We need a small automated guided vehicle that follows magnetic tape (25 or 50 mm wide) in both directions and moves carts around warehouses. The buyer is a rental firm. Its units go to a different hall every few weeks, onto floors nobody has checked, and get bumped by people who have never seen one. They want 200 a year. Payload is 200 kg, towed as a cart or carried on top. A loaded cart pulls back with up to 160 N, and knocks with 400 N when it takes up its play.

Their carts are fixed. The underside is 390 mm above the floor, give or take 5, with two plain round sockets in line with travel, 498 mm apart, at least 30 deep and made for a 50 mm head. The vehicle drives in underneath, couples by itself and lets go by itself. Keep it under 1 m long and 630 mm wide over everything, and under 100 kg so it goes on a van's tail lift. It must turn round on its own centre, do at least 0.8 m/s, climb 1% and keep pulling with any one wheel 5 mm high or low. One battery should last an eight-hour shift and come out from the side without lifting the top off. People step into its lane, so it must stop for them, and the coupling mustn't crush a finger. Their existing roller top should also fit: four M10 threads in a 458 by 294 mm rectangle.

Aim for €7,000 a unit, parts and labour. We have our own sheet metal, welding and machine shop and some printers, and the usual suppliers for castings, mouldings, extrusions, rubber, springs, boards and coatings.

**Design reasoning**

## What carts and floors ask

Two cases govern. Carrying 200 kg loads frame, wheels and bearings most. Towing empty asks most of the tyres' grip: 160 N, or 80 N a tyre, with little weight on them. I work with 90 kg for the vehicle, above the 80 kg estimate.

With a cart, the controller must hold the acceleration to 0.15 m/s², for the sake of grip; the model doesn't have that limit yet. Towing while the vehicle itself climbs 1% and accelerates at that rate takes 160 + 90 × (0.1 + 0.15 + 0.2) = 200 N, the last term being rolling drag. On 176 mm tyres that is 200 × 0.088 / 2 = 8.8 N m a wheel.

## Turning on its own centre

One steered drive wheel at an end turns the vehicle about its other end and behaves differently in reverse. Two drive wheels at mid-length, steered by their speed difference, turn it about its centre and steer alike both ways. Four swivel casters carry the ends.

Each wheel has a bought 150 W, 24 V motor with a 30:1 planetary gearbox, brake and encoder: 12 N m rated, 30 peak. At 100 rpm it gives π × 0.176 × 100 / 60 = 0.92 m/s. The units stand end to end across the middle, 14 mm apart, which sets the 550 mm body.

## Keeping both tyres on a bad floor

Drive wheels fixed to a rigid body lose their load over a dip. So each sits on a 10 mm S355 rocker arm with a front caster at its other end, and the body rests on the two pivots and two rear casters. With the casters trailing, the drive wheels take 352/477 × 178/303 = 43% of a central payload.

That still leaves four rigid points, and a twisted floor can unload one pivot. The tyre then has at most the rocker's own 8 kg or so, 78 N, while 80 N of pull at a friction of 0.6 needs 133 N. A coil spring between each arm and the top beam fixes this. It is 62 mm long free and 44 fitted, at 7.54 N/mm: 136 N, or 136 × 179/125 = 195 N at the tyre. More preload would lift the front casters sooner when towing.

Rubber pads end the swing at 2.5° each way, or 5.5 mm at the wheel.

## A wheel that does not lean on its gearbox

The axle runs in two sealed 6004 bearings in a turned housing. Its nose reaches 18 mm into the dished rim, so the tyre's centre is only 16.5 mm outside the outer bearing. At an estimated worst tyre load of 900 N that bearing takes 900 × 33.5/17 = 1.8 kN, against a static rating of 5 kN. A sideways skid at a friction of 0.6 could add 540 × 88/17 = 2.8 kN, which leaves little margin. An Oldham coupling passes torque from gearbox to axle, so the two need not be in line. The tyre is rubber, moulded onto a turned aluminium rim.

## Reaching a cart 390 mm up

Raising the whole body to the sockets would add steel all round. I keep the deck at 205 mm and put a folded housing, 584 × 124 × 131 mm, along its middle, with a 30 mm stainless pin at each end. A raised head tops out at 410 mm, a lowered one at 360.

An in-line actuator with 50 mm of stroke would have to stand under the pin and reach into the battery's space. Instead a worm gearmotor turns a crank beside it. The crank only pushes down and a spring lifts, so a pin that misses its socket yields. The spring's 46 N at a throw of 26.5 mm asks 1.2 N m of the motor's 3. Half a turn takes 1.5 s.

The 400 N knock acts about 63 mm above the guide bush: 25 N m, or 11 MPa in the bored shank.

## A head that lets go of a finger

A lowered head closes to 1 mm above its flange. I make it a separate piece on a sprung stem that can lift 24 mm, leaving a 25 mm gap. Spring and weight press with about 21 N. If the head jams in a socket, the stem draws it down after those 24 mm, to 384 mm.

## Sheet steel at 200 a year

A mould for a shell this size might cost €60,000, or €300 a unit in the first year. Laser-cut, bent and welded steel needs none, and a hire workshop can straighten and weld it. The skirt is 2 mm; floors, bulkheads and deck are 3 mm. Two 40 × 20 × 2 tubes form the keels. A central 200 kg gives 1,962 × 0.125 × 352/477 = 181 N m, which the keels alone would carry at about 67 MPa.

Rims, axles and pins are turned, then milled where they need flats, holes or keyseats. Lugs, pivot bores and post holes are finished in the welded frame, because welding moves them. Skirt and deck are too large to tumble, so their edges are brushed by hand.

## Battery over the casters

A lead pack of 24 V, 40 Ah weighs about 27 kg. That would take the 80 kg estimate to 98 and leave nothing for overrun. Lithium iron phosphate weighs 8.8 kg. It lies in a side drawer on acetal runners, above a floor 85 mm up, with low casters of 63 mm wheel beneath. The drawer stops at 240 mm; two screws under the tray, then outside the skirt, free it completely.

## Stopping

Stop buttons, bumper switches and ranger outputs go to a safety relay. It drops two contactors in series, which cut the motors and the brake coils, so the spring-applied brakes close. Ultrasonic rangers look ahead at both ends. A pair of certified laser scanners would take a large part of the €7,000, so the model leaves them out.

Motor cables have slack loops at the rockers. Cables pass floors and bulkheads in grommets.

## Building it and getting back in

Frame, skirt and housing are welded and coated. Rockers hang on their pivot pins, then each drive module drops in as a unit. The skirt goes over, then springs, top beams, drawer and deck. The preload screws are wound in once the beams are screwed down, and lie flush under the deck, which keeps them from backing out; back them off before lifting a beam. Pin units hang in the housing, which unbolts with its cables in a loop. A side cover reaches the branch breakers.

## Check against the brief

- **Tape, both directions:** met for 50 mm tape, which the 165 mm guide sensor at each end spans; its maker has to confirm that it reads 25 mm tape from 30 mm up.
- **200 kg towed:** met on torque, 8.8 N m of 12.
- **200 kg carried:** missed for want of a cradle, as 200 kg can tip off a top 124 mm wide. The cradle must be bolted to the M10 posts and clear the pins, their flanges and four screw heads; its sections and its hold on the load have to be worked out. Keels (67 MPa, or 97 with the vehicle's own 90 kg at the middle, of 235) and wheel bearings (1.8 kN of 5) are met for a centred load; the housing, off-centre loads and sideways skids are to be tested.
- **160 N with one wheel 5 mm off:** to be tested. At steady speed on the level I estimate 180 N on the weaker tyre and a needed friction of 0.49, against 0.6. Starting up the slope at that moment asks 100 N a tyre, of 180 × 0.6 = 108 N. At 0.3 m/s² it would ask 107 N, which is all the grip there is, hence the limit of 0.15. A dusty floor may give less than 0.6; the grip there has to be measured, and the tread changed if it falls short. One or two casters may lift and the body leans slightly.
- **400 N knock:** met in the pin's shank, 11 MPa against a yield of about 190; the head's seat and the housing's sheet under the flange to be tested. The front casters may lift for a moment.
- **Cart fit:** missed on an uneven floor, not shown on a flat one. A jammed head clears the lowest cart by only 1 mm there, and the welded frame's tolerances or an uneven floor can use that up. A lower housing and a longer pin stroke must widen it; how far has to be worked out, with the crank to suit. Spacing, 2 × 249 = 498 mm, and depth, 410 − 385 = 25 mm of 30, are met. Whether both heads find their sockets unaided is to be tested.
- **Size:** met, 890 × 564 mm of 1,000 × 630, over bumpers, breaker toggle and cover screws.
- **Mass:** 80 kg estimated; a piece-by-piece sum comes nearer 91, or 93 with the larger battery. Scanners and cradle must fit into the 7 kg left below 100. To be weighed.
- **Turning on its centre:** met alone or carrying 200 kg; with a cart on both pins, to be tested. Swinging the loaded casters round asks an estimated 17 N m a wheel for a moment, against 30 peak.
- **Speed and slope:** met, 0.92 m/s against 0.8, and 1% within the 8.8 N m above.
- **Eight hours:** missed. 24 × 40 = 960 Wh against an estimated 120 W × 8 h = 960 Wh leaves no reserve. A 50 Ah battery must give it one: 24 × 50 = 1,200 Wh, for about 2 kg more, 93 without the scanners. Bulkhead, posts, beam nuts and plug leave the drawer no room to grow, so it needs denser cells in a case of the present size; the battery's maker has to confirm that they fit.
- **Battery from the side:** met, with two screws.
- **Stopping for people:** missed as certified protection. I estimate 0.7 m to stop when towing, within the 1 m the rangers must see clear, but they are not certified for people. The bumper alone protects only below 0.06 m/s. People step into its lane, so a certified scanner at each end must take over the stop from the rangers. Its place in the skirt, its field of view and its price have to be worked out.
- **Fingers:** met by calculation under a falling head, 21 N and the 25 mm gap of ISO 13854. To be tested at the socket's edge, where a rising pin pushes with up to 46 N. Its spring is long and of 1.4 mm wire for this reason. It still gives 30 N at the top, against the 9 N or so that it lifts; 1.6 mm wire with the same 30 N would push with up to 62.
- **Roller top:** met, four M10 posts at 458 × 294, centred 99 mm behind the middle. The housing stands 131 mm high between them, so it comes off first unless the top bridges it, which the buyer has to tell us. The top's load sits off-centre too, and is to be tested.
- **€7,000:** not costed; parts, and labour at 200 a year, have to be added up before release. Untooled sheet steel and bought drives serve it. The scanners may break it: would the buyer pay more for them?

I have yet to draw what I still ask for above into the model that follows. Scanners, cradle, pin stroke with its lower housing, and battery all hold up its release.

design.py (build123d, millimetres) builds the pieces and their assembly, and ends with product, the parts list, where each made piece names the folder of its shop programs. Its other words: bodies: what moves as one, the first standing still; joins: how the copies of a body hold; joints: a tree, each at 0 in the pose drawn; stops: copies that meet at the end of a range; couples: gears, screws, belts and cables; followers: pushed along until they touch; rolls: how it runs on the floor; springs: their two ends; cables: drawn only; order: each copy with the way it comes from, and how far; show: about six seconds of the product at work; along: threaded on before the wire is fixed; carries: the load of its use; yearly: how many are made in a year; spec: the ratings, loads, sizes and flows of such a product; drives: what moves each axis; tools: tool points with their payload. Part 1 of 4:

FILE: design.py
"""Magnetic guided transport AGV for 200 kg: two drive wheels on sprung rockers, four casters, two retracting tow pins."""

import math

from build123d import *


# The front is -x and the left side -y. Pieces of the body are drawn about the floor point between the drive wheels.

# Stock and shop sizes
SKIN, PLATE, LEDGE_T, BAR, SLAB = 2, 3, 4, 6, 8  # sheet thicknesses
CLEAR = {3: 3.4, 4: 4.5, 5: 5.5, 6: 6.6, 8: 9}  # clearance holes
PITCH = {3: 0.5, 4: 0.7, 5: 0.8, 6: 1, 8: 1.25, 10: 1.5, 12: 1.75}
SINK = {4: 9, 5: 11.2, 6: 13.5}  # countersinks for ISO 10642
CLINCH = {3: (4.2, 6.3, 1.5), 4: (5.4, 7.9, 2), 5: (6.4, 8.7, 2), 6: (8.7, 11, 4)}  # self-clinching nuts: hole, body, height
STANDOFF = {3: (4.2, 8), 5: (7.1, 12)}  # self-clinching standoffs: hole, length
LEAD = 0.5  # lead-in chamfer
EDGE_BREAK, FINGER_D = 0.3, 12  # on the cut edges of sheets that are too large to tumble, and in their holes that a finger enters
GROMMET_HOLE, END_TAP = 20, 14

# Body
LENGTH, WIDTH, CORNER_R = 800, 550, 50
SKIRT_Z, DECK_Z = 25, 205
DECK_GAP = 1
UNDER_DECK = DECK_Z - PLATE
ARCH_R = 100
ARCH_DEPTH, ARCH_SLOT = 55, (64, 7)  # the wheel box closes behind the tyre; width and rise of its slot for the bearing housing
LEDGE_W = 22
EDGE_IN, CORNER_SCREW_R, SIDE_SCREW_X, END_SCREW_Y = 12, 35, 180, 100
DECK_BOLT_X, BEAM_Y = 220, 173
POST_XS, POST_Y, POST_TOP_D = (-130, 328), 147, 20
DECK_GROMMET_X = 45
TAB_W, TAB_REACH, TAB_LEG, TAB_HOLE = 30, 53, 22, 43
SIDE_TAB_XS, END_TAB_Y = (-186, 152), 120

# Left side: controls and battery door, as (x, z). The stop button stands again at the opposite corner
STOP_AT, CUP_W, CUP_R, CUP_DEPTH = (-280, 160), 57, 6, 25
CUP_WALL = 1.5  # square tube 60 x 60
BUTTON_X, BUTTON_Z, BUTTON_PITCH = -210, 146.5, 31.5
PANEL_HOLE, SMALL_HOLE = 22.3, 16.2  # IEC 60947-5-1 panel holes
BREAKER_AT, BREAKER_NOSE, BREAKER_SCREWS, BREAKER_DEPTH = (-153, 149), (18, 45), (34, 26), 50  # front to DIN 43880
BREAKER_STUDS, BREAKER_STUD_L = 60, 12  # M5 terminals on its back
DOOR_AT, DOOR_SIZE, DOOR_R, DOOR_GAP = (210, 142), (210, 100), 6, 1
HANDLE_SIZE = (103, 21)
FLAP_SIZE, FLAP_T = (97, 18), 2
LATCH_STUD_PITCH, LATCH_THROW, LATCH_CATCH = 132, 6, 4
POCKET_DEPTH, POCKET_TOP, YOKE_Z, YOKE_W = 20, 22, (-8.5, -5.5), 4  # the finger pocket behind the flap, and the bolt's yoke round it
FLAP_PIVOT = FLAP_T / 2 + 0.1 - FLAP_SIZE[1] / 2

# Right side
COVER_AT, COVER_OPENING, COVER_SIZE, COVER_SCREWS = (-218, 140), (186, 84), (220, 116), (202, 98)  # reaches the branch breakers, and is the radio's window

# Ends: lamps, rangers and bumper
LAMP_X, LAMP_Y, LAMP_Z, LAMP_H = 335, 168, 136, 17
LAMP_LAP, LAMP_T = 6, 4
RANGER_Y, RANGER_Z, RANGER_FACE, RANGER_EYES, RANGER_SCREWS = 139, 173, (62, 32), 24, 52
RANGER_WINDOW = (38, 22)
SOUNDER_Z, SOUNDER_D, SOUNDER_H = 176, 46, 16
RELEASE_Y = 74
CHARGE_Y, CHARGE_Z = 60, 165
BUMPER_L, BUMPER_H, BUMPER_OUT, BUMPER_Z = 434, 36, 45, 51
BUMPER_FLAT, BUMPER_WALL, BUMPER_WEB = 14, 3, 34  # it is solid after 20 of travel
RIBBON, RIBBON_GAP = (14, 4), 1  # the switch lies just behind the nose
BUMPER_BAR, BUMPER_LEAD_Y, BUMPER_LEAD_D = (420, 25), 160, 10
BUMPER_SCREWS = (-185, -89, 89, 185)  # a driver reaches them under the end beam, beside the guide sensor
BUMPER_SPACER = (8, 2.5)  # the screws clamp on these and squeeze the rubber by a sixth

# Housing
HOUSING_L, HOUSING_W, HOUSING_H, FOOT_W = 584, 124, 131, 160
HOUSING_TOP = DECK_Z + HOUSING_H
HOUSING_SCREW_XS, HOUSING_SCREW_Y = (-260, -215, 0, 45, 215, 260), 71
TOP_SCREW_XS, TOP_SCREW_Y = (-45, -17), 35
CART_SENSOR_AT, CART_SENSOR_SIZE, CART_SENSOR_SCREWS, CART_SENSOR_HOLE = (100, 309), (22, 34, 12), 25.4, 10  # on the right wall, looking up

# Tow pins
PIN_X, PIN_D, PIN_STROKE = 249, 30, 50
HEAD_D, HEAD_H, BOSS_D, BOSS_H = 50, 11, 26, 4
BOSS_FLATS = 22  # the boss takes a spanner
FLANGE_D, FLANGE_H, FLANGE_PCD = 76, 8, 58
SPIGOT_D, SPIGOT_L, WIPER_D, WIPER_H = 42, 39, 36, 4
BUSH_D, BUSH_L = 34, 40  # wrapped bush ISO 3547, the pin's only guide
PIN_THREAD, PIN_PITCH, PIN_BORE, PIN_BORE_L = 26, 1.5, 18.5, 58
PIN_RELIEF = (PIN_THREAD - 2.4, 3)
HEAD_SEAT, PIN_FLATS = 4, 24  # the head sits over the shank's spanner flats, and lifts off them if it meets a finger
HEAD_LIFT = 24  # leaves the finger gap of ISO 13854; the stem then draws a head that sticks clear of a cart whose underside is at 390
STEM_D, STEM_GUIDE, STEM_BORE, STEM_STEP, STEM_FOOT, STEM_THREAD = 8, 14, 14, 10, (13.5, 3), (5, 6.5)  # the head's stem inside the shank
STEM_RELIEF, STEM_SOCKET, HEAD_TAP = (3.9, 1.5), (4, 4), 7.8
SLIDE_Z, SLIDE_T, SLIDE_R, TAIL_L, TAIL_Y, LUG_Y = 276, 10, 20, 102, (13, 25), 30.4
HEAD_GAP, CAM_GAP = 1, 3  # under the head when the pin is down; over the plate when it is up, for the buffer to give
HEAD_Z = HOUSING_TOP + FLANGE_H + PIN_STROKE + HEAD_GAP
SHANK_TOP, STEM_Z = HEAD_Z + HEAD_SEAT, SLIDE_Z + PIN_BORE_L + 1
HEAD_SPRING = {"wire": 1, "outer": 13, "active_coils": 11, "free_length": 58, "fitted_length": SHANK_TOP - STEM_GUIDE - STEM_Z - STEM_FOOT[1]}  # 6 to 19 N
PIN_GRIP, PIN_BUFFER = PIN_D - 0.8, (40, 31)  # the wiper's bore; the buffer's diameter and bore
UNIT_TUBE, UNIT_WALL, UNIT_X = (80, 120), 5, (-36, 108)  # EN 10219 hollow section
UNIT_TOP = HOUSING_TOP - SKIN
UNIT_FLOOR = UNIT_TOP - UNIT_TUBE[1] + UNIT_WALL
GUIDE_D, GUIDE_L, GUIDE_COLLAR, GUIDE_FOOT = 13, 61, 32, 6  # it guides the spring only and stands clear of the pin's bore
PIN_SPRING = {"wire": 1.4, "outer": 17.5, "active_coils": 30, "free_length": 205, "fitted_length": SLIDE_Z + PIN_BORE_L - UNIT_FLOOR - GUIDE_FOOT}  # 30 to 46 N, soft for the sake of fingers
ROLLER_D, ROLLER_W, ROLLER_GAP, STUD_L, STUD_THREAD = 16, 11, 0.6, 16, 8  # cam follower CF6
CRANK_X, THROW, DISC_D, DISC_T, DISC_HUB = 55, (PIN_STROKE + CAM_GAP) / 2, 66, 9, (24, 7)
CRANK_Z = SLIDE_Z + SLIDE_T + CAM_GAP + ROLLER_D / 2 - THROW
WORM_BOX, WORM_NOSE, WORM_SCREWS, WORM_SHAFT, WORM_L = (58, 40, 30), 18, (42, 28), 10, 74  # worm gearmotor with its encoder
WORM_FACE = WORM_BOX[2] + UNIT_WALL - UNIT_TUBE[0] / 2
DISC_RECESS, DISC_KEYWAY = (16, 4), (3, WORM_SHAFT / 2 + 1.4)  # keyway DIN 6885 3 x 3
SLOT_X, SLOT_PLAY = 35, 0.2
SWITCH_X, SWITCH_GAP, SWITCH_L = 96, 1, 22  # beyond the crank follower's sweep

# Drive wheels; sizes along the axle count from the centre plane
TYRE_D, TYRE_W, WHEEL_OUT = 176, 45, 274
AXLE_Z = TYRE_D / 2
WHEEL_IN = WHEEL_OUT - TYRE_W
RIM_D, DISH_D, DISH_DEPTH, DISH_R = 130, 116, 16, 3
RIM_HOLES, RIM_HOLE_D, RIM_PCD, RIM_PHASE = 8, 14, 80, 19
HUB_D, HUB_OUT, CAP_T = 44, 266, 5
TREAD_GROOVES, TREAD_GROOVE = 60, (3, 14, 2.5)  # across both shoulders: width, length, depth
WEB_T, NECK_D, TREAD_KEY = 8, 38, (25, 2)
AXLE_D, COLLAR_D, COLLAR_L, OUTPUT_D = 20, 27, 1, 14  # the collar bears on the inner ring only
OUTPUT_KEYWAY = (5, OUTPUT_D / 2 + 2.3)  # DIN 6885 5 x 5
COUPLING_D, COUPLING_L, TENON, SLIDER_WEB, SLIDER_GAP = 34, 12.5, (8, 3.5), 3.2, 0.4  # Oldham coupling between gearbox and axle
TENON_W = TENON[0] - 0.05  # slides in the slot
KEY_W, KEY_L, KEY_SEAT, KEYWAY_TO = 6, 16, 3.5, 12.8  # DIN 6885 A 6 x 6
BEARING_D, BEARING_W, SPACER_W = 42, 12, 5  # bearing 6004
GEAR_FACE, BRACKET_T, BRACKET_SIZE, BRACKET_SCREWS = 182, 12, (146, 76), (120, 50)
BRACKET_OUT = GEAR_FACE + BRACKET_T
PILOT_D, GEAR_PCD, GEAR_D, GEAR_TAP, GEAR_SCREW_SINK = 40, 52, 60, 12, (9, 5.5)  # planetary gearbox, frame 60
GEAR_L, MOTOR_L, BRAKE_L, ENCODER_L, RATIO = 66, 72, 24, 13, 30
COUPLING_IN, BEARING_IN = GEAR_FACE + 4, 212
SLIDER_IN, SLIDER_L = COUPLING_IN + COUPLING_L + SLIDER_GAP, SLIDER_WEB + 2 * TENON[1]
AXLE_IN = SLIDER_IN + SLIDER_L + SLIDER_GAP - TENON[1]
HUB_IN = BEARING_IN + 2 * (BEARING_W + SPACER_W)
AXLE_L = HUB_OUT - 0.5 - AXLE_IN
HOUSE_FLANGE, HOUSE_PCD, HOUSE_D, HOUSE_BORE, HOUSE_PILOT, HOUSE_OUT = (76, 8), 64, 54, 36, 5, 247
CLIP_GROOVE, CLIP_T = (44.5, 1.85), 1.75  # DIN 472 circlip 42
CLIP_AT = HUB_IN - SPACER_W + 0.1

# Rockers
# Each carries a drive wheel and a front caster and bears the body on a pivot between them, so the drive wheels take their share of any payload.
# A preloaded spring under the top beam presses the wheel's end down, so the tyre still grips where a twisted floor or a cart's pull unloads the pivot.
ROCKER_T, ROCKER_LOW, ROCKER_NECK = 10, 28, 25  # thickness, lowest edge, and width where it rises through the floor
ROCKER_Y = BRACKET_OUT + ROCKER_T / 2
PIVOT_X, PIVOT_Z, ROCK = -125, 57, 2.5  # the swing follows 10 of rise or fall under the drive wheel
PIVOT_D, PIVOT_TIP, PIVOT_PLAY, PIVOT_WASHER, ROCKER_HUB = 20, 16, 0.5, (23, 8.4, 4), (32, 66)
PIVOT_BUSH, BUSH_FLANGE = (23, 20), (30, 1.5)  # flanged wrapped bush ISO 3547
LUG_GAP = ROCKER_HUB[1] + 2 * (BUSH_FLANGE[1] + PIVOT_PLAY)
LUG_R, LUG_L = 21, 56
ROCKER_BUFFER, TAIL_BUFFER_X = (40, 30, 6), 130  # one over the caster, one over the tail
ROCKER_NOTCH = (20, 59)  # width and height of its way through the bulkheads
HOOD_X, HOOD_SIZE = -311, (144, 92, 36)  # closes the floor over each front caster
SPRING_X, HORN_Z = 54, AXLE_Z + BRACKET_SIZE[1] / 2 + 1  # the spring stands on the arm's rear horn, clear of the drive bracket
SEAT_WASHER = (32, 22, 2)  # support washer DIN 988
TONGUE_W, TONGUE_H, TONGUE_LEAD = 19, 9, 3  # holds washer and spring on the horn
PRELOAD_SCREW, EAR_W = (8, 40), 24  # the set screw ends flush with the top beam's ear, where the deck keeps it from backing out
RETAINER_FLANGE, RETAINER_SPIGOT, RETAINER_NOSE, RETAINER_HOLE = (28, 3), (21.4, 4), (15, 15), (8.5, 14)  # diameters and lengths
SPRING_Z, RETAINER_Z = HORN_Z + SEAT_WASHER[2], UNDER_DECK - PRELOAD_SCREW[1] + RETAINER_HOLE[1] - RETAINER_FLANGE[1]
ROCKER_SPRING = {"wire": 3, "outer": 28, "active_coils": 7, "free_length": 62, "fitted_length": RETAINER_Z - SPRING_Z}

# Frame
TUBE, TUBE_WALL = (40, 20), 2  # EN 10219 hollow section
KEEL_Y, CROSS_X, FRAME_END, FRAME_Y = 115, 260, 385, 240
END_BEAM_H, END_BEAM_FOOT = 27, 34  # the casters swing under it
KEEL_END = LENGTH / 2 - SKIN - 1.5  # the keels back the skirt behind the bumpers
UNDER_FLOOR = SKIRT_Z + sum(TUBE)
FLOOR_Z = UNDER_FLOOR + PLATE
FLOOR_Y, FLOOR_R, BAY_X = 262, 20, 107  # the bulkheads stand 2 clear of the wheel boxes
BEAM_Z = UNDER_DECK - BAR
SHELF_W, SHELF_Y, BEAM_SCREW_X = 30, 205, 122  # the bulkhead's top flange
MIDDLE_HOLES = ((-75, 160), (0, 160), (75, 160))  # cable ways in the bulkheads as (y, z)
POWER_HOLE, SIGNAL_HOLE = (175, 172), (175, 144)
POST_D, POST_TAP = 24, 18
BEAM_W, BEAM_END, RAIL_SIZE = 30, 16, (550, 26)
BEAM_HOLE, BEAM_SINK = 7, (12, 3.5)  # beams and rails float 0.5 each way on their screws
CASTER_X, CASTER_Y, FRONT_CASTER_X, CASTER_SCREWS, CASTER_PLATE = 330, 200, -325, (76, 56), (95, 74, 4)
CASTER_D, CASTER_W, CASTER_TRAIL, PAD_SIZE = 63, 38, 22, (100, 76)

# Battery drawer
TRAY_W, TRAY_H, TRAY_Z, TRAY_END = 192, 14, 100, 150
GUSSET, TRAY_LEAD = (9, 70), 6  # the walls have ears at the door and are cut back at the far end
DRAWER_STOP = 240  # the catch meets its keeper while 170 of the tray still lie under the runners' lips
KEEPER_Y, KEEPER_SIZE, CATCH_BUFFER = -250, (36, 11), 12  # the keeper's back, its width and height, and the buffer's length
CATCH_W, CATCH_GAP, CATCH_ARM, CATCH_BAR, CATCH_SCREW_X, CATCH_SCREW_IN = 80, 40, 72, 20, 30, 12
CATCH_Y = KEEPER_Y + DRAWER_STOP + CATCH_BUFFER
BATTERY_SIZE, BATTERY_SCREWS = (184, 400, 84), (120, 340)
BATTERY_Y = TRAY_END - BATTERY_SIZE[1] / 2
RUNNER_L, RUNNER_BACK, RUNNER_FOOT, RUNNER_PLAY, RUNNER_SCREW_IN, RUNNER_SCREWS = 422, 6.5, 17.5, 0.5, 9, (-200, -30, 95, 200)
RUNNER_Y = RUNNER_L / 2 - FLOOR_Y
RUNNER_NOTCH = (CASTER_Y + RUNNER_Y, PAD_SIZE[1] + 8, SLAB + 1.5)  # place, length and height of its bridge over the caster pad
PLUG_X, PLUG_Z, PLUG_FLANGE, PLUG_NOSE, PLUG_SCREWS = 175, 140, (70, 30, 10), (40, 16, 15), 56
PLUG_BRACKET, PLUG_FOOT_SCREWS, PLUG_FOOT_Y = (76, 36, 72), 36, 189  # the nuts under the floor stand clear of the rocker's tail buffer
PLUG_GAP, DRAWER_BUFFER = 3, (70, 16)  # the buffer gives this much before the battery meets the plug
PLUG_FACE = TRAY_END + PLUG_GAP + PLUG_FLANGE[2]
FUSE_AT, FUSE_SIZE, FUSE_SCREWS = (238, 187), (22, 64, 26), 56
CHARGE_RELAY_AT, CHARGE_RELAY_SIZE, CHARGE_RELAY_SCREWS = (350, 80), (28, 44, 28), 36

# Sensors under the floor
SENSOR_SIZE, SENSOR_Z, SENSOR_X, SENSOR_SCREWS, SENSOR_TAP = (30, 165, 25), 30, 330, 90, 12
SENSOR_BRACKET, SENSOR_HANG_X, SENSOR_GROMMET = (34, 114, 54), 349, (348, 74)
READER_X, READER_SIZE, READER_SCREWS, READER_SINK, READER_SPACER, READER_GROMMET_X = -194, (80, 80, 30), 60, 21, (12, 6), -122

# Electrics
PANEL_XS, PANEL_YS, PANEL_SCREWS = (-342, -235, -144), (148, 184), ((-325, 139), (-244, 62), (-189, 177))  # narrow between the hoods, wide behind them
WELL_SIZE = (114, 100, UNDER_FLOOR - SENSOR_Z - READER_SIZE[2] - READER_SPACER[1])  # sinks the safety relay through panel and floor; the tag reader hangs under it
WELL_Z = UNDER_FLOOR - WELL_SIZE[2]
SAFETY_SIZE, RELAY_W, MOTION_W, SAFETY_RAIL, SAFETY_SCREWS = (101, 121), 45, 22.5, 88, 60  # length and height over the rail, as such units are sold
PANEL_Z = UNDER_FLOOR + STANDOFF[5][1]
PANEL_TOP = PANEL_Z + SKIN
DIN_X, DIN_L, DIN_SCREWS, DIN_SECTION = -296, 264, 240, (35, 7.5, 1)  # EN 60715 rail
MODULE, MODULE_DEPTH, MODULE_SHOULDER, MODULE_NOSE = 18, 85, 44, 62  # DIN 43880
CLAMP_W, CLAMP_YS, TERMINAL_YS, BRANCH_YS, CONTACTOR_YS = 8, (126, -126), (17, -2), (36, 55, 74), (-39, -94)
BRAKE_RELAY_Y, RADIO_Y = 93, 112
RESISTOR_AT, RESISTOR_SIZE, RESISTOR_SCREWS = (-204, -204), (16, 64, 16), 56
AERIAL_SIZE, AERIAL_PLUG = (80, 20, 1.5), 8  # it sticks in the middle of the plastic service cover
DRIVER_AT, DRIVER_SIZE, DRIVER_SCREWS = (-189, 112), (85, 120, 28), (66, 108)
BOARD_T, BOARD_HOLE, BOARD_R = 1.6, 3.2, 3
CONTROL_AT, CONTROL_SIZE, CONTROL_SCREWS = (-190, -112), (90, 120), (80, 110)
CONTROL_Z = PANEL_Z + STANDOFF[3][1]
CONTROL_PLUGS = {
    "supply": (-24, 52), "driver": (38, 41), "reader": (38, 26), "rear": (38, 8), "hitch": (38, -20),
    "guide": (-38, 38), "right ranger": (-38, 23), "left ranger": (-38, 8), "cart": (-38, -5.25), "sounder": (-38, -16),
    "right lamp": (-38, -27), "left lamp": (-38, -38), "start": (-20, -53), "stop": (-6, -53), "relay": (7, -53), "radio": (20, -53),
}
HITCH_BRACKET, HITCH_WEB_X = (56, 90, 98), -1
HITCH_Z, HITCH_SIZE, HITCH_SCREWS = 281, (84, 76), (74, 66)
HITCH_X = HITCH_WEB_X - SKIN + STANDOFF[3][1]
HITCH_PLUGS = {
    "supply": (0, -30), "signals": (0, 31), "front motor": (-21, -30), "rear motor": (21, -30),
    "front up": (35, 18), "front down": (35, 4), "rear up": (-35, 18), "rear down": (-35, 4), "front crank": (35, -10), "rear crank": (-35, -10),
}
JUNCTION_X, JUNCTION_SIZE, JUNCTION_SCREWS, BOX_FOOT = 350, (36, 70, 24), 58, 4


def grid(dx, dy, x=0, y=0):
    """The four corners of a hole pattern about (x, y)."""
    return [(x + i * dx / 2, y + j * dy / 2) for i in (-1, 1) for j in (-1, 1)]


def ring(pcd, count, phase=0):
    """Points evenly spaced on a pitch circle."""
    return [(pcd / 2 * math.cos(a), pcd / 2 * math.sin(a)) for a in (math.radians(phase + k * 360 / count) for k in range(count))]


# Patterns
CORNER_X, CORNER_Y = LENGTH / 2 - CORNER_R, WIDTH / 2 - CORNER_R
SIDE_LEDGE_HOLES = [(x, WIDTH / 2 - EDGE_IN) for x in (-SIDE_SCREW_X, 0, SIDE_SCREW_X)]
END_LEDGE_HOLES = [(LENGTH / 2 - EDGE_IN, s * END_SCREW_Y) for s in (-1, 1)] + [(CORNER_X + CORNER_SCREW_R / math.sqrt(2), s * (CORNER_Y + CORNER_SCREW_R / math.sqrt(2))) for s in (-1, 1)]
DECK_SCREWS = [(s * x, s * y) for s in (-1, 1) for x, y in SIDE_LEDGE_HOLES + END_LEDGE_HOLES]
DECK_BOLTS = grid(2 * DECK_BOLT_X, 2 * BEAM_Y)
POSTS = [(x, s * POST_Y) for x in POST_XS for s in (-1, 1)]
HOUSING_SCREWS = [(x, s * HOUSING_SCREW_Y) for s in (-1, 1) for x in HOUSING_SCREW_XS]
TOP_SCREWS = [(x, s * TOP_SCREW_Y) for x in TOP_SCREW_XS for s in (-1, 1)]
FLANGE_SCREWS = ring(FLANGE_PCD, 4, 45)
BEAM_SCREW_YS = (-BEAM_Y, -HOUSING_SCREW_Y, HOUSING_SCREW_Y, BEAM_Y)
BUTTONS = [(BUTTON_X, BUTTON_Z + k * BUTTON_PITCH) for k in (1, 0, -1)]
RANGER_HOLES = [(s * RANGER_Y + k * RANGER_SCREWS / 2, RANGER_Z) for s in (-1, 1) for k in (-1, 1)]
CASTERS = [(x, s * y) for x, y in ((FRONT_CASTER_X, ROCKER_Y), (CASTER_X, CASTER_Y)) for s in (-1, 1)]
TAB_SCREWS = [(x, y) for x in SIDE_TAB_XS for y in (SKIN + TAB_HOLE - WIDTH / 2, WIDTH / 2 - SKIN - TAB_HOLE)] + grid(LENGTH - 2 * (SKIN + TAB_HOLE), 2 * END_TAB_Y)
SENSOR_HANGERS = grid(2 * SENSOR_HANG_X, SENSOR_SCREWS)
READER_HOLES = grid(READER_SCREWS, READER_SCREWS, READER_X)
PANEL_HOLES = [(x, s * y) for x, y in PANEL_SCREWS for s in (-1, 1)]
RESISTOR_HOLES = [(RESISTOR_AT[0] + x, RESISTOR_AT[1]) for x in (-RESISTOR_SCREWS / 2, RESISTOR_SCREWS / 2)]
CATCH_HOLES = [(s * CATCH_SCREW_X, CATCH_Y - CATCH_ARM + CATCH_SCREW_IN) for s in (-1, 1)]
BATTERY_INSERTS = grid(*BATTERY_SCREWS) + [(x, y - BATTERY_Y) for x, y in CATCH_HOLES]
CART_SENSOR_HOLES = [(0, s * CART_SENSOR_SCREWS / 2) for s in (-1, 1)]
DIN_HOLES = [(DIN_X, s * DIN_SCREWS / 2) for s in (-1, 1)]
RUNNER_HOLES = [(DOOR_AT[0] - s * (TRAY_W / 2 - RUNNER_SCREW_IN), RUNNER_Y + s * y) for s in (1, -1) for y in RUNNER_SCREWS]
PLUG_FOOT_HOLES = [(PLUG_X + s * PLUG_FOOT_SCREWS / 2, PLUG_FOOT_Y) for s in (-1, 1)]
CHARGE_RELAY_HOLES = [(CHARGE_RELAY_AT[0], CHARGE_RELAY_AT[1] + s * CHARGE_RELAY_SCREWS / 2) for s in (-1, 1)]
FUSE_HOLES = [(FUSE_AT[0], FUSE_AT[1] + s * FUSE_SCREWS / 2) for s in (-1, 1)]
JUNCTION_HOLES = [(JUNCTION_X, s * JUNCTION_SCREWS / 2) for s in (-1, 1)]
GEAR_SCREWS, HOUSE_SCREWS = ring(GEAR_PCD, 4), ring(HOUSE_PCD, 4, 45)
BRACKET_HOLES = grid(*BRACKET_SCREWS)
WORM_HOLES = grid(*WORM_SCREWS, WORM_BOX[0] / 2 - WORM_NOSE)
SWITCH_ZS = (SLIDE_Z + SLIDE_T / 2, SLIDE_Z + SLIDE_T / 2 - PIN_STROKE)

# Outer faces of the skirt; their z points outward and their y up
LEFT = Plane.XZ.offset(WIDTH / 2)
RIGHT = Plane((0, WIDTH / 2, 0), x_dir=(-1, 0, 0), z_dir=(0, 1, 0))
FRONT = Plane((-LENGTH / 2, 0, 0), x_dir=(0, -1, 0), z_dir=(-1, 0, 0))
REAR = Plane((LENGTH / 2, 0, 0), x_dir=(0, 1, 0), z_dir=(1, 0, 0))
COVER = RIGHT.shift_origin((COVER_AT[0], WIDTH / 2, COVER_AT[1]))
CART_SENSOR = Plane((CART_SENSOR_AT[0], HOUSING_W / 2, CART_SENSOR_AT[1]), x_dir=(-1, 0, 0), z_dir=(0, 1, 0))
BASE = (Align.CENTER, Align.CENTER, Align.MIN)
CUT = Mode.SUBTRACT


# Features that many pieces share

def holes(points, d, depth, plane=Plane.XY, sink=None):
    """Flat-ended holes from the plane into the piece, with a 90 degree countersink if one is given."""
    with Locations(*[plane.location * Pos(*p) for p in points]):
        Cylinder(d / 2, depth, align=(Align.CENTER, Align.CENTER, Align.MAX), mode=CUT)
        if sink:
            Cone(d / 2, sink / 2, (sink - d) / 2, align=(Align.CENTER, Align.CENTER, Align.MAX), mode=CUT)


def block(xs, ys, zs, mode=Mode.ADD):
    """A box between two values of x, y and z."""
    with Locations((sum(xs) / 2, sum(ys) / 2, sum(zs) / 2)):
        Box(*(abs(b - a) for a, b in (xs, ys, zs)), mode=mode)


def barrel(d, z0, z1, at=(0, 0), mode=Mode.ADD):
    """A cylinder along z."""
    with Locations((*at, min(z0, z1))):
        Cylinder(d / 2, abs(z1 - z0), align=BASE, mode=mode)


def both(size):
    return -size / 2, size / 2


def half_section(*points):
    """The sketch of a turned piece, from (radius, z) points."""
    with BuildSketch(Plane.XZ) as section:
        Polygon(*points, align=None)
    return section.sketch


def folded(plane, t, *path):
    """The section of a sheet with square bends of inner radius t. The path is one face; the metal lies to its left."""
    path = [Vector(p) for p in path]
    ways = [(b - a).normalized() for a, b in zip(path, path[1:])]
    lefts = [Vector(-w.Y, w.X) * t for w in ways]
    other = [p + n for p, n in zip(path, [lefts[0], *(a + b for a, b in zip(lefts, lefts[1:])), lefts[-1]])]
    with BuildSketch(plane) as section:
        Polygon(*path, *other[::-1], align=None)
        for k in range(1, len(path) - 1):
            inner, outer = (other[k], path[k]) if ways[k - 1].cross(ways[k]).Z > 0 else (path[k], other[k])
            fillet(section.vertices().sort_by_distance(outer)[0], 2 * t)
            fillet(section.vertices().sort_by_distance(inner)[0], t)
    return section.sketch


def pan(length, wide, deep, t):
    """A tray folded up on all four sides, by its outer sizes. The walls meet edge to edge, and their corners are welded."""
    with BuildPart() as tray:
        for plane, span, width in ((Plane.XZ, length, wide), (Plane.YZ, wide, length)):
            extrude(folded(plane, t, (-span / 2, deep), (-span / 2, 0), (span / 2, 0), (span / 2, deep)), width / 2 - 2 * t, both=True)
            with BuildSketch(plane):
                with Locations(*[(u, deep) for u in both(span - t)]):
                    Rectangle(t, deep - 2 * t - 1, align=(Align.CENTER, Align.MAX))
            extrude(amount=width / 2 - t - 0.3, both=True)
    return tray.part


def break_edges(sheet, t, but=()):
    """Breaks the cut edges on both faces of a sheet t thick, but for the edges named and holes too small for a finger."""
    normals = {}
    for face in sheet.faces():
        for edge in face.edges():
            normals.setdefault(edge, []).append(face.normal_at(edge @ 0.5))
    square = [edge for edge, sides in normals.items() if abs(sides[0].dot(sides[-1])) < 0.1 and abs(edge.length - t) > 0.01]
    chamfer([edge for edge in square if edge not in but and (not edge.is_closed or 2 * edge.radius > FINGER_D)], EDGE_BREAK)


def hollow_section(plane, w, h, wall):
    """The section of a cold-formed rectangular tube."""
    with BuildSketch(plane) as section:
        RectangleRounded(w, h, 2 * wall)
        RectangleRounded(w - 2 * wall, h - 2 * wall, wall, mode=CUT)
    return section.sketch


def sleeve(outer, bore, length):
    with BuildPart() as piece:
        barrel(outer, 0, length)
        barrel(bore, 0, length, mode=CUT)
    return piece.part


# Skirt, deck and housing. raw: with the square edges that the laser leaves

def body_band(inset, t, z0, z1):
    """The sketch of a band that follows the body's outline, t thick, and its height."""
    with BuildSketch(Plane.XY.offset(z0)) as band:
        RectangleRounded(LENGTH - 2 * inset, WIDTH - 2 * inset, CORNER_R - inset)
        RectangleRounded(LENGTH - 2 * (inset + t), WIDTH - 2 * (inset + t), CORNER_R - inset - t, mode=CUT)
    return band.sketch, z1 - z0


def skirt_half(end, face, side):
    """Half of the skirt with its arches, lamp slots, ranger windows and stop button's recess; end is -1 at the front."""
    with BuildPart() as skirt:
        extrude(*body_band(0, SKIN, SKIRT_Z, DECK_Z))
        block((0, -end * LENGTH), both(2 * WIDTH), (0, 2 * DECK_Z), CUT)
        with BuildSketch(Plane.XZ):
            with Locations((0, AXLE_Z)):
                Circle(ARCH_R)
                Rectangle(2 * ARCH_R, AXLE_Z, align=(Align.CENTER, Align.MAX))
        extrude(amount=WIDTH, both=True, mode=CUT)
        for s in (-1, 1):
            block((end * LAMP_X, end * LENGTH), (s * LAMP_Y, s * WIDTH), (LAMP_Z - LAMP_H / 2, LAMP_Z + LAMP_H / 2), CUT)
        with BuildSketch(side):
            with Locations(STOP_AT):
                RectangleRounded(CUP_W, CUP_W, CUP_R)
        extrude(amount=-SKIN, mode=CUT)
        with BuildSketch(face):
            with Locations((-RANGER_Y, RANGER_Z), (RANGER_Y, RANGER_Z)):
                RectangleRounded(*RANGER_WINDOW, 2)
        extrude(amount=-SKIN, mode=CUT)
        holes(RANGER_HOLES, CLINCH[3][0], SKIN, face)
        holes([(u, BUMPER_Z) for u in BUMPER_SCREWS], CLEAR[5], SKIN, face)
        holes([(-BUMPER_LEAD_Y, BUMPER_Z)], BUMPER_LEAD_D + 1, SKIN, face)  # for the bumper's lead
    return skirt.part


def skirt_seam(skirt):
    """The edges at which the two halves are butt-welded."""
    return skirt.edges().filter_by_position(Axis.X, -LEAD, LEAD).filter_by_position(Axis.Z, AXLE_Z + ARCH_R, DECK_Z)


def make_front_skirt(raw=False):
    with BuildPart() as skirt:
        add(skirt_half(-1, FRONT, LEFT))
        with BuildSketch(LEFT):
            with Locations(BREAKER_AT):
                Rectangle(BREAKER_NOSE[0] + 0.6, BREAKER_NOSE[1] + 0.6)
        extrude(amount=-SKIN, mode=CUT)
        holes(BUTTONS, PANEL_HOLE, SKIN, LEFT)
        holes(grid(*BREAKER_SCREWS, *BREAKER_AT), CLEAR[3], SKIN, LEFT)
        holes([(0, SOUNDER_Z)], PANEL_HOLE, SKIN, FRONT)
        holes([(-RELEASE_Y, RANGER_Z)], SMALL_HOLE, SKIN, FRONT)
        with BuildSketch(COVER):
            RectangleRounded(*COVER_OPENING, DOOR_R)
        extrude(amount=-SKIN, mode=CUT)
        holes(grid(*COVER_SCREWS), CLINCH[4][0], SKIN, COVER)
        if not raw:
            break_edges(skirt, SKIN, skirt_seam(skirt))
    return skirt.part


def make_service_cover():
    with BuildPart() as cover:
        with BuildSketch():
            RectangleRounded(*COVER_SIZE, DOOR_R)
        extrude(amount=PLATE)
        holes(grid(*COVER_SCREWS), CLEAR[5], PLATE, Plane.XY.offset(PLATE))  # wide, as the plastic grows more than the skirt
    return cover.part


def make_rear_skirt(raw=False):
    with BuildPart() as skirt:
        add(skirt_half(1, REAR, RIGHT))
        with BuildSketch(LEFT):
            with Locations(DOOR_AT):
                RectangleRounded(*DOOR_SIZE, DOOR_R)
        extrude(amount=-SKIN, mode=CUT)
        holes([(CHARGE_Y, CHARGE_Z)], PANEL_HOLE, SKIN, REAR)
        if not raw:
            break_edges(skirt, SKIN, skirt_seam(skirt))
    return skirt.part


def arch(r, rise=0):
    """The sketch of an arch about the axle, down to the skirt's lower edge."""
    with BuildSketch() as outline:
        with BuildLine():
            Polyline((-r, rise), (-r, SKIRT_Z - AXLE_Z), (r, SKIRT_Z - AXLE_Z), (r, rise))
            ThreePointArc((r, rise), (0, r + rise), (-r, rise))
        make_face()
    return outline.sketch


def make_arch_liner():
    with BuildPart() as liner:
        extrude(arch(ARCH_R + SKIN), ARCH_DEPTH - SKIN)
        extrude(arch(ARCH_R), ARCH_DEPTH - SKIN, mode=CUT)
    return liner.part


def make_arch_back():
    with BuildPart() as back:
        extrude(arch(ARCH_R), SKIN)
        extrude(arch(ARCH_SLOT[0] / 2, ARCH_SLOT[1]), SKIN, mode=CUT)
    return back.part


def make_side_ledge():
    with BuildPart() as ledge:
        block((LEAD - CORNER_X, CORNER_X - LEAD), (WIDTH / 2 - SKIN - LEDGE_W, WIDTH / 2 - SKIN), (0, LEDGE_T))
        holes(SIDE_LEDGE_HOLES, 4, LEDGE_T, Plane.XY.offset(LEDGE_T))
    return ledge.part


def make_end_ledge():
    with BuildPart() as ledge:
        extrude(*body_band(SKIN, LEDGE_W, 0, LEDGE_T))
        block((-LENGTH, CORNER_X), both(WIDTH), (0, LEDGE_T), CUT)
        holes(END_LEDGE_HOLES, 4, LEDGE_T, Plane.XY.offset(LEDGE_T))
    return ledge.part


def make_skirt_tab():
    with BuildPart() as tab:
        extrude(folded(Plane.XZ, PLATE, (TAB_REACH, PLATE), (0, PLATE), (0, PLATE - TAB_LEG)), TAB_W / 2, both=True)
        holes([(TAB_HOLE, 0)], 7, PLATE, Plane.XY.offset(PLATE))  # wide, for the weldment's scatter
    return tab.part


def make_stop_cup():
    with BuildPart() as cup:
        extrude(hollow_section(Plane.XY, CUP_W + 2 * CUP_WALL, CUP_W + 2 * CUP_WALL, CUP_WALL), CUP_DEPTH)
    return cup.part


def make_stop_plate():
    with BuildPart() as plate:
        with BuildSketch():
            RectangleRounded(CUP_W + 10, CUP_W + 10, CUP_R)
            Circle(PANEL_HOLE / 2, mode=CUT)
        extrude(amount=SKIN)
    return plate.part


def make_deck(raw=False):
    inset, top = SKIN + DECK_GAP, Plane.XY.offset(PLATE)
    with BuildPart() as deck:
        with BuildSketch():
            RectangleRounded(LENGTH - 2 * inset, WIDTH - 2 * inset, CORNER_R - inset)
        extrude(amount=PLATE)
        holes(DECK_SCREWS, CLEAR[4], PLATE, top, SINK[4])
        holes(DECK_BOLTS, 7, PLATE, top)
        holes(HOUSING_SCREWS, 6, PLATE, top)
        holes(POSTS, POST_TOP_D + 1, PLATE, top)
        holes([(DECK_GROMMET_X, 0)], GROMMET_HOLE, PLATE, top)
        if not raw:
            break_edges(deck, PLATE)
    return deck.part


def make_housing(raw=False):
    foot, wall, roof = FOOT_W / 2, HOUSING_W / 2 - SKIN, HOUSING_H - SKIN
    top, side = Plane.XY.offset(HOUSING_H), Plane(Pos(0, 0, -DECK_Z) * CART_SENSOR.location)
    with BuildPart() as housing:
        extrude(folded(Plane.YZ, SKIN, (-foot, 0), (-wall, 0), (-wall, roof), (wall, roof), (wall, 0), (foot, 0)), HOUSING_L / 2, both=True)
        holes(HOUSING_SCREWS, 6, SKIN, Plane.XY.offset(SKIN))
        holes([(-PIN_X, 0), (PIN_X, 0)], SPIGOT_D + 0.5, SKIN, top)
        holes([(s * PIN_X + x, y) for s in (-1, 1) for x, y in FLANGE_SCREWS] + TOP_SCREWS, CLEAR[5], SKIN, top)
        holes(CART_SENSOR_HOLES, CLINCH[3][0], SKIN, side)
        holes([(0, 0)], CART_SENSOR_HOLE, SKIN, side)
        if not raw:
            break_edges(housing, SKIN)
    return housing.part


def make_housing_end():
    with BuildPart() as end:
        with BuildSketch() as outline:
            Rectangle(HOUSING_W - 2 * SKIN, HOUSING_H - SKIN - LEAD, align=(Align.CENTER, Align.MAX))
            fillet(outline.vertices().group_by(Axis.Y)[-1], SKIN)
        extrude(amount=SKIN)
    return end.part


def make_battery_door():
    with BuildPart() as door:
        with BuildSketch():
            RectangleRounded(DOOR_SIZE[0] - 2 * DOOR_GAP, DOOR_SIZE[1] - 2 * DOOR_GAP, DOOR_R - DOOR_GAP)
            Rectangle(HANDLE_SIZE[0] + 0.6, HANDLE_SIZE[1] + 0.6, mode=CUT)
        extrude(amount=SKIN)
    return door.part


def corner_strip(inset, t, height, lap):
    """A strip round the rear right corner that runs past the lamp slot's ends by lap."""
    with BuildPart() as strip:
        extrude(*body_band(inset, t, -height / 2, height / 2))
        block((LAMP_X - lap, LENGTH), (LAMP_Y - lap, WIDTH), both(height), Mode.INTERSECT)
    return strip.part


def make_lamp_lens():
    return corner_strip(0, SKIN, LAMP_H - 0.6, -0.3)


def make_corner_lamp():
    return corner_strip(SKIN, LAMP_T, LAMP_H + 2 * LAMP_LAP, LAMP_LAP)


# Bumper: a hollow rubber profile whose nose presses a ribbon switch against a ribbed web; the rib folds once the switch has closed

BUMPER_BACK = Plane((0, 0, 0), x_dir=(0, 0, 1), z_dir=(-1, 0, 0))


def bumper_outline(inset=0):
    with BuildSketch() as outline:
        with Locations((BUMPER_FLAT, 0)):
            Ellipse(BUMPER_OUT - BUMPER_FLAT - inset, BUMPER_H / 2 - inset)
            Rectangle(BUMPER_OUT, BUMPER_H, align=(Align.MAX, Align.CENTER), mode=CUT)
            Rectangle(BUMPER_FLAT - inset, BUMPER_H - 2 * inset, align=(Align.MAX, Align.CENTER))
    return outline.sketch


def make_bumper():
    length, outline, hollow = BUMPER_L - 2 * BUMPER_WALL, bumper_outline(), bumper_outline(BUMPER_WALL)
    with BuildSketch() as chambers:
        add(hollow)
        with Locations((BUMPER_WEB, 0)):
            Rectangle(BUMPER_WALL, BUMPER_H, align=(Align.MAX, Align.CENTER), mode=CUT)
        with Locations((BUMPER_WEB + RIBBON[1] + RIBBON_GAP, 0)):
            Rectangle(BUMPER_OUT, BUMPER_WALL, align=(Align.MIN, Align.CENTER), mode=CUT)  # leaves the plunger rib
        with Locations((BUMPER_SPACER[1] + BAR + 0.3, 0)):
            Rectangle(BUMPER_WEB - BUMPER_SPACER[1] - BAR - 1, BUMPER_WALL, align=(Align.MIN, Align.CENTER), mode=CUT)  # leaves the rib that stands on the bar
        fillet(chambers.vertices().filter_by_position(Axis.X, BUMPER_FLAT + 1, BUMPER_OUT), 0.8)
    with BuildPart() as bumper:
        extrude(outline, length / 2, both=True)
        extrude(chambers.sketch, length / 2, both=True, mode=CUT)
        holes([(u, 0) for u in BUMPER_SCREWS], BUMPER_SPACER[0], BUMPER_WALL, BUMPER_BACK)
        holes([(BUMPER_LEAD_Y, 0)], BUMPER_LEAD_D, BUMPER_WEB, BUMPER_BACK)
    return bumper.part


def make_bumper_cap():
    with BuildPart() as cap:
        extrude(bumper_outline(), BUMPER_WALL)
    return cap.part


def make_bumper_bar():
    with BuildPart() as bar:
        Box(*BUMPER_BAR, BAR, align=BASE)
        holes([(u, 0) for u in BUMPER_SCREWS], 5, BAR, Plane.XY.offset(BAR))
        holes([(-BUMPER_LEAD_Y, 0)], BUMPER_LEAD_D, BAR, Plane.XY.offset(BAR))
    return bar.part


def make_lead_bush():
    """z = 0 is the skirt's inner face."""
    r, grip = BUMPER_LEAD_D / 2, SKIN + BUMPER_SPACER[1] + BAR + 0.2
    with BuildPart() as bush:
        revolve(half_section((r - 1, -1), (r + 1.5, -1), (r + 1.5, 0), (r - 0.1, 0), (r - 0.1, grip), (r + 0.4, grip), (r - 0.4, grip + 2.5), (r - 1, grip + 2.5)), Axis.Z)
        for across, along in ((2, 3 * r), (3 * r, 2)):
            block(both(across), both(along), (SKIN, BUMPER_WEB), CUT)
    return bush.part


def make_bumper_switch():
    with BuildPart() as ribbon:
        Box(BUMPER_BAR[0], *RIBBON, align=BASE)
    return ribbon.part


# Wheels, with z along the axle from the tyre's inner face

def make_rim():
    web_out = TYRE_W - DISH_DEPTH
    web_in, hub_in, hub_out = web_out - WEB_T, HUB_IN - WHEEL_IN, HUB_OUT - WHEEL_IN
    with BuildPart() as rim:
        revolve(half_section((AXLE_D / 2, hub_in), (NECK_D / 2, hub_in), (NECK_D / 2, web_in), (DISH_D / 2, web_in), (DISH_D / 2, 0), (RIM_D / 2, 0), (RIM_D / 2, TYRE_W),
                             (DISH_D / 2, TYRE_W), (DISH_D / 2, web_out), (HUB_D / 2, web_out), (HUB_D / 2, hub_out), (AXLE_D / 2, hub_out)), Axis.Z)
        rounds = rim.edges().filter_by(GeomType.CIRCLE)
        fillet([e for e in rounds if round(e.arc_center.Z, 3) in (web_in, web_out)], DISH_R)
        chamfer([e for e in rim.edges().filter_by(GeomType.CIRCLE) if round(2 * e.radius, 3) == AXLE_D or round(2 * e.radius, 3) == DISH_D and round(e.arc_center.Z, 3) in (0, TYRE_W)], LEAD)
        revolve(tread_key(), Axis.Z, mode=CUT)
        holes(ring(RIM_PCD, RIM_HOLES, RIM_PHASE), RIM_HOLE_D, WEB_T, Plane.XY.offset(web_out))
        block(both(KEY_W), (0, KEYWAY_TO), (hub_in, hub_out), CUT)
    return rim.part


def tread_key():
    """The groove in the rim that the tread locks into."""
    z0, z1, r = (TYRE_W - TREAD_KEY[0]) / 2, (TYRE_W + TREAD_KEY[0]) / 2, RIM_D / 2
    return half_section((r - TREAD_KEY[1], z0), (r, z0), (r, z1), (r - TREAD_KEY[1], z1))


def make_tyre():
    with BuildPart() as tyre:
        revolve(half_section((RIM_D / 2, 0), (TYRE_D / 2, 0), (TYRE_D / 2, TYRE_W), (RIM_D / 2, TYRE_W)), Axis.Z)
        fillet(tyre.edges().filter_by(GeomType.CIRCLE).sort_by(SortBy.RADIUS)[-2:], 5)
        revolve(tread_key(), Axis.Z)
        wide, long, deep = TREAD_GROOVE
        with Locations((0, 0, 0), (0, 0, TYRE_W)), PolarLocations(TYRE_D / 2, TREAD_GROOVES):
            Box(2 * deep, wide, 2 * long, mode=CUT)
    return tyre.part


def make_hub_cap():
    with BuildPart() as cap:
        barrel(HUB_D, 0, CAP_T)
        chamfer(cap.edges().sort_by(Axis.Z)[-1], 1)
        holes([(0, 0)], CLEAR[6], CAP_T, Plane.XY.offset(CAP_T), SINK[6])
    return cap.part

# Tow pins

def make_tow_pin(turned=False):
    """The shank. turned: as it leaves the lathe, without its flats."""
    r, root, neck, top = (PIN_D - 0.04) / 2, PIN_RELIEF[0] / 2, SLIDE_T - PIN_RELIEF[1], SHANK_TOP - SLIDE_Z
    with BuildPart() as pin:
        revolve(half_section((0, 0), (PIN_THREAD / 2 - 1, 0), (PIN_THREAD / 2, 1), (PIN_THREAD / 2, neck), (root, neck), (root, SLIDE_T), (r - LEAD, SLIDE_T), (r, SLIDE_T + LEAD),
                             (r, top - 1), (r - 1, top), (0, top)), Axis.Z)
        for d, depth in ((PIN_BORE, PIN_BORE_L), (STEM_BORE, top - STEM_GUIDE), (STEM_D, top)):
            barrel(d, 0, depth, mode=CUT)
        chamfer(pin.edges().filter_by(GeomType.CIRCLE).group_by(Axis.Z)[0].sort_by(SortBy.RADIUS)[0], LEAD)
        if not turned:
            for side in (-1, 1):
                block(both(PIN_D), (side * PIN_FLATS / 2, side * PIN_D), (top - HEAD_SEAT, top), CUT)
    return pin.part


def make_pin_head(turned=False):
    """Its skirt takes the cart's pull on the shank. turned: as it leaves the lathe, with its boss still round."""
    with BuildPart() as head:
        barrel(HEAD_D, 0, HEAD_H)
        barrel(BOSS_D, HEAD_H, HEAD_H + BOSS_H)
        chamfer([e for e in head.edges().filter_by(GeomType.CIRCLE) if round(2 * e.radius, 3) == HEAD_D or e.arc_center.Z > HEAD_H + 1], 1)
        barrel(PIN_D + 0.1, 0, HEAD_SEAT, mode=CUT)
        chamfer(head.edges().filter_by(GeomType.CIRCLE).group_by(Axis.Z)[0].sort_by(SortBy.RADIUS)[0], LEAD)
        barrel(STEM_THREAD[0], HEAD_SEAT, HEAD_SEAT + HEAD_TAP, mode=CUT)
        barrel(core(STEM_THREAD[0]), HEAD_SEAT, HEAD_H + BOSS_H - 1.8, mode=CUT)
        if not turned:
            with BuildSketch(Plane.XY.offset(HEAD_H)):
                Circle(HEAD_D / 2)
                RegularPolygon(BOSS_FLATS / 2, 6, major_radius=False, mode=CUT)
            extrude(amount=BOSS_H, mode=CUT)
    return head.part


STEM_L = SHANK_TOP - STEM_Z  # up to its shoulder


def make_head_stem(turned=False):
    """The head spring bears on its foot, and its step ends the lift. turned: as it leaves the lathe."""
    step, tip = STEM_L - STEM_GUIDE - HEAD_LIFT, STEM_L + STEM_THREAD[1]
    with BuildPart() as stem:
        barrel(STEM_FOOT[0], 0, STEM_FOOT[1])
        barrel(STEM_STEP, STEM_FOOT[1], step)
        barrel(STEM_D - 0.06, step, STEM_L)
        chamfer(stem.edges().sort_by(Axis.Z)[-1], 0.3)
        barrel(STEM_RELIEF[0], STEM_L, STEM_L + STEM_RELIEF[1])
        barrel(STEM_THREAD[0], STEM_L + STEM_RELIEF[1], tip)
        chamfer(stem.edges().sort_by(Axis.Z)[-1], LEAD)
        barrel(STEM_SOCKET[0] + 0.1, 0, STEM_SOCKET[1] + 2, mode=CUT)
        if not turned:
            hex_socket(STEM_SOCKET[0], STEM_SOCKET[1], STEM_SOCKET[1])
    return stem.part


def make_head_spring():
    return coil_spring(HEAD_SPRING)


def make_pin_flange():
    r, seat = (SPIGOT_D - 0.1) / 2, BUSH_L + WIPER_H - SPIGOT_L
    with BuildPart() as flange:
        revolve(half_section((BUSH_D / 2, -SPIGOT_L), (r, -SPIGOT_L), (r, 0), (FLANGE_D / 2, 0), (FLANGE_D / 2, FLANGE_H),
                             (PIN_D / 2 + 0.4, FLANGE_H), (PIN_D / 2 + 0.4, seat), (BUSH_D / 2, seat)), Axis.Z)
        levels = flange.edges().filter_by(GeomType.CIRCLE).group_by(Axis.Z)
        chamfer(levels[0] + levels[-1], LEAD)
        barrel(WIPER_D, seat - WIPER_H, seat, mode=CUT)
        holes(FLANGE_SCREWS, CLEAR[5], FLANGE_H, Plane.XY.offset(FLANGE_H), SINK[5])
    return flange.part


def make_post():
    height, shoulder = DECK_Z - FLOOR_Z, BEAM_Z - FLOOR_Z
    with BuildPart() as post:
        barrel(POST_D, 0, shoulder)
        barrel(POST_TOP_D, shoulder, height)
        levels = post.edges().filter_by(GeomType.CIRCLE).group_by(Axis.Z)
        chamfer(levels[0] + levels[-1], LEAD)
        blind_thread(10, POST_TAP, height, -1)  # takes the roller option
        blind_thread(8, POST_TAP, 0, 1)
    return post.part


def blind_thread(d, depth, z, way):
    """A tapped hole on the axis from z, with its core drilled three pitches deeper."""
    barrel(d, z, z + way * depth, mode=CUT)
    barrel(core(d), z, z + way * (depth + 3 * PITCH[d]), mode=CUT)


def core(d):
    """The tap drill of a coarse thread."""
    return {8: 6.8, 12: 10.2}.get(d, round(d - PITCH[d], 1))


# Bought controls and sensors in the skirt; z = 0 is the panel's outer face

def panel_device(head_d, head_h, thread, reach, edge):
    with BuildPart() as device:
        barrel(head_d, 0, head_h)
        chamfer(device.edges().sort_by(Axis.Z)[-1], edge)
        barrel(thread, 0, -14)
        barrel(thread - 2, -14, -reach)
    return device.part


def make_push_button():
    with BuildPart() as button:
        add(panel_device(25, 2, 22, 36, 1))
        barrel(16, -4, 2, mode=CUT)
    return button.part


def make_button_cap():
    with BuildPart() as cap:
        barrel(15.9, -4, 2.5)
        fillet(cap.edges().sort_by(Axis.Z)[-1], 0.5)
    return cap.part


def make_release_button():
    with BuildPart() as button:
        add(panel_device(19, 3, 16, 28, 1.5))
        barrel(11, 3, 6)
        fillet(button.edges().sort_by(Axis.Z)[-1], 1.5)
    return button.part


def make_sounder():
    with BuildPart() as sounder:
        add(panel_device(SOUNDER_D, SOUNDER_H, 22, 24, 3))
        barrel(SOUNDER_D - 12, SOUNDER_H - 0.5, SOUNDER_H, mode=CUT)
    return sounder.part


def make_charge_socket():
    with BuildPart() as socket:
        add(panel_device(27, 3, 22, 22, 1))
        barrel(16, -9, 3, mode=CUT)
    return socket.part


def make_stop_switch():
    with BuildPart() as switch:
        add(panel_device(29, 10, 22, 38, 1))
        barrel(14, 10, -8, mode=CUT)
    return switch.part


def make_stop_mushroom():
    with BuildPart() as mushroom:
        barrel(40, 18, 28)
        fillet(mushroom.edges().sort_by(Axis.Z)[-1], 6)
        barrel(13.9, -4, 18)
    return mushroom.part


def make_ranger():
    with BuildPart() as ranger:
        with BuildSketch():
            RectangleRounded(*RANGER_FACE, 2)
        extrude(amount=2)
        block(both(RANGER_WINDOW[0] - 2), both(RANGER_WINDOW[1] - 2), (-14, 0))
        holes([(u, 0) for u in both(RANGER_SCREWS)], CLEAR[3], 2, Plane.XY.offset(2))
    return ranger.part


def make_ranger_eye():
    with BuildPart() as eye:
        barrel(16, 0, 2.5)
        barrel(12, 1.5, 2.5, mode=CUT)
    return eye.part


def make_main_breaker():
    w = both(BREAKER_NOSE[0])
    with BuildPart() as breaker:
        block(w, both(80), (-SKIN - BREAKER_DEPTH, -SKIN))
        block(w, both(BREAKER_NOSE[1]), (-SKIN, 2))
        block(both(10), (-17, -3), (0, 2), CUT)
        for y in both(BREAKER_STUDS):
            barrel(9, -SKIN - BREAKER_DEPTH, -SKIN - BREAKER_DEPTH - BREAKER_STUD_L / 2, (0, y))
            barrel(5, -SKIN - BREAKER_DEPTH, -SKIN - BREAKER_DEPTH - BREAKER_STUD_L, (0, y))
    return breaker.part


def make_breaker_toggle():
    with BuildPart() as toggle:
        with BuildSketch(Plane.YZ):
            Polygon((-15, 0), (-5, 0), (-12, 9), (-16, 7), align=None)
        extrude(amount=4.8, both=True)
    return toggle.part


# Flush pull, set into the door from behind. The fingers push its flap in, which presses the bolt's yoke down, and hook behind its upper lip.

YOKE_BAR = FLAP_PIVOT - FLAP_T / 2 + LATCH_THROW  # the top of the bar that the flap lies down on
YOKE_YS, YOKE_L = (YOKE_BAR - YOKE_W, POCKET_TOP + LATCH_THROW + YOKE_W), FLAP_SIZE[0] + 1 + 2 * YOKE_W


def make_door_handle():
    top, low = DOOR_SIZE[1] / 2 - 6, YOKE_YS[0] - LATCH_THROW - 0.1
    with BuildPart() as handle:
        block(both(HANDLE_SIZE[0]), both(HANDLE_SIZE[1]), (-SKIN, 2))
        chamfer(handle.edges().group_by(Axis.Z)[-1], 1)
        block(both(LATCH_STUD_PITCH + 14), both(HANDLE_SIZE[1] + 8), (-2 * SKIN, -SKIN))
        block(both(YOKE_L + 5), (low - 2, YOKE_YS[1] + 2), (-POCKET_DEPTH - 2, -SKIN))
        block(both(26), (POCKET_TOP, top), (-12, -SKIN))
        block(both(FLAP_SIZE[0]), both(FLAP_SIZE[1]), (-POCKET_DEPTH, 2), CUT)
        block(both(FLAP_SIZE[0]), (low, POCKET_TOP), (-POCKET_DEPTH, -2 * SKIN), CUT)
        block(both(YOKE_L + 0.2), (low, YOKE_YS[1]), (YOKE_Z[0] - 0.1, YOKE_Z[1] + 0.1), CUT)
        block(both(14.2), (POCKET_TOP, top), (YOKE_Z[0] - 0.1, -SKIN - 0.4), CUT)
        with Locations((0, FLAP_PIVOT)):
            Cylinder(FLAP_T / 2 + 0.05, FLAP_SIZE[0] + 4.2, rotation=(0, 90, 0), mode=CUT)
        holes([(u, 0) for u in both(LATCH_STUD_PITCH)], CLEAR[4], SKIN, Plane.XY.offset(-SKIN))
    return handle.part


def make_handle_flap():
    with BuildPart() as flap:
        block(both(FLAP_SIZE[0] - 0.4), (FLAP_PIVOT, FLAP_SIZE[1] / 2 - 0.3), both(FLAP_T))
        with Locations((0, FLAP_PIVOT)):
            Cylinder(FLAP_T / 2, FLAP_SIZE[0] + 4, rotation=(0, 90, 0))
    return flap.part


def make_latch_bolt():
    tip, foot, back = DOOR_SIZE[1] / 2 + LATCH_CATCH, YOKE_YS[1] - YOKE_W, YOKE_Z[0]
    with BuildPart() as bolt:
        block(both(YOKE_L), YOKE_YS, YOKE_Z)
        block(both(YOKE_L - 2 * YOKE_W), (YOKE_BAR, foot), YOKE_Z, CUT)
        with BuildSketch(Plane.YZ):
            Polygon((foot, back), (tip - 5, back), (tip, -3), (tip, -2.5), (foot, -2.5), align=None)
        extrude(amount=7, both=True)
    return bolt.part


# Frame

def make_keel():
    with BuildPart() as keel:
        extrude(hollow_section(Plane.YZ, *TUBE, TUBE_WALL), KEEL_END, both=True)
    return keel.part


def make_cross_beam():
    with BuildPart() as beam:
        extrude(hollow_section(Plane.XZ, *TUBE[::-1], TUBE_WALL), FRAME_Y, both=True)
    return beam.part


def make_end_beam():
    """y = 0 is the floor's underside; it stands on the keels by two feet."""
    with BuildPart() as beam:
        with BuildSketch() as outline:
            Rectangle(2 * FRAME_Y, END_BEAM_H, align=(Align.CENTER, Align.MAX))
            with Locations((-KEEL_Y, 0), (KEEL_Y, 0)):
                Rectangle(END_BEAM_FOOT, TUBE[0], align=(Align.CENTER, Align.MAX))
            fillet(outline.vertices().group_by(Axis.Y)[1], 3)
        extrude(amount=BAR)
    return beam.part


def make_bulkhead(raw=False):
    """raw: with the square edges that the laser leaves."""
    web = BAY_X - PLATE
    with BuildPart() as bulkhead:
        extrude(folded(Plane.XZ, PLATE, (BAY_X + SHELF_W, BEAM_Z), (web, BEAM_Z), (web, SKIRT_Z)), SHELF_Y, both=True)
        block((web, BAY_X), both(2 * FLOOR_Y), (SKIRT_Z, BEAM_Z - 4 * PLATE))
        for side in (-1, 1):
            block((web, BAY_X), [side * KEEL_Y + v for v in both(TUBE[0] + 0.4)], (SKIRT_Z, SKIRT_Z + TUBE[1]), CUT)
            block((web, BAY_X), [side * ROCKER_Y + v for v in both(ROCKER_NOTCH[0])], (SKIRT_Z, SKIRT_Z + ROCKER_NOTCH[1]), CUT)
            block((-POST_XS[0] - POST_D / 2 - 2, BAY_X + SHELF_W), [side * POST_Y + v for v in both(POST_D + 4)], (BEAM_Z - PLATE, BEAM_Z), CUT)
        holes([*MIDDLE_HOLES, *[(s * y, z) for s in (-1, 1) for y, z in (POWER_HOLE, SIGNAL_HOLE)]], GROMMET_HOLE, PLATE, Plane.YZ.offset(BAY_X))
        holes([(BEAM_SCREW_X, y) for y in BEAM_SCREW_YS], CLINCH[6][0], PLATE, Plane.XY.offset(BEAM_Z))
        if not raw:
            break_edges(bulkhead, PLATE)
    return bulkhead.part
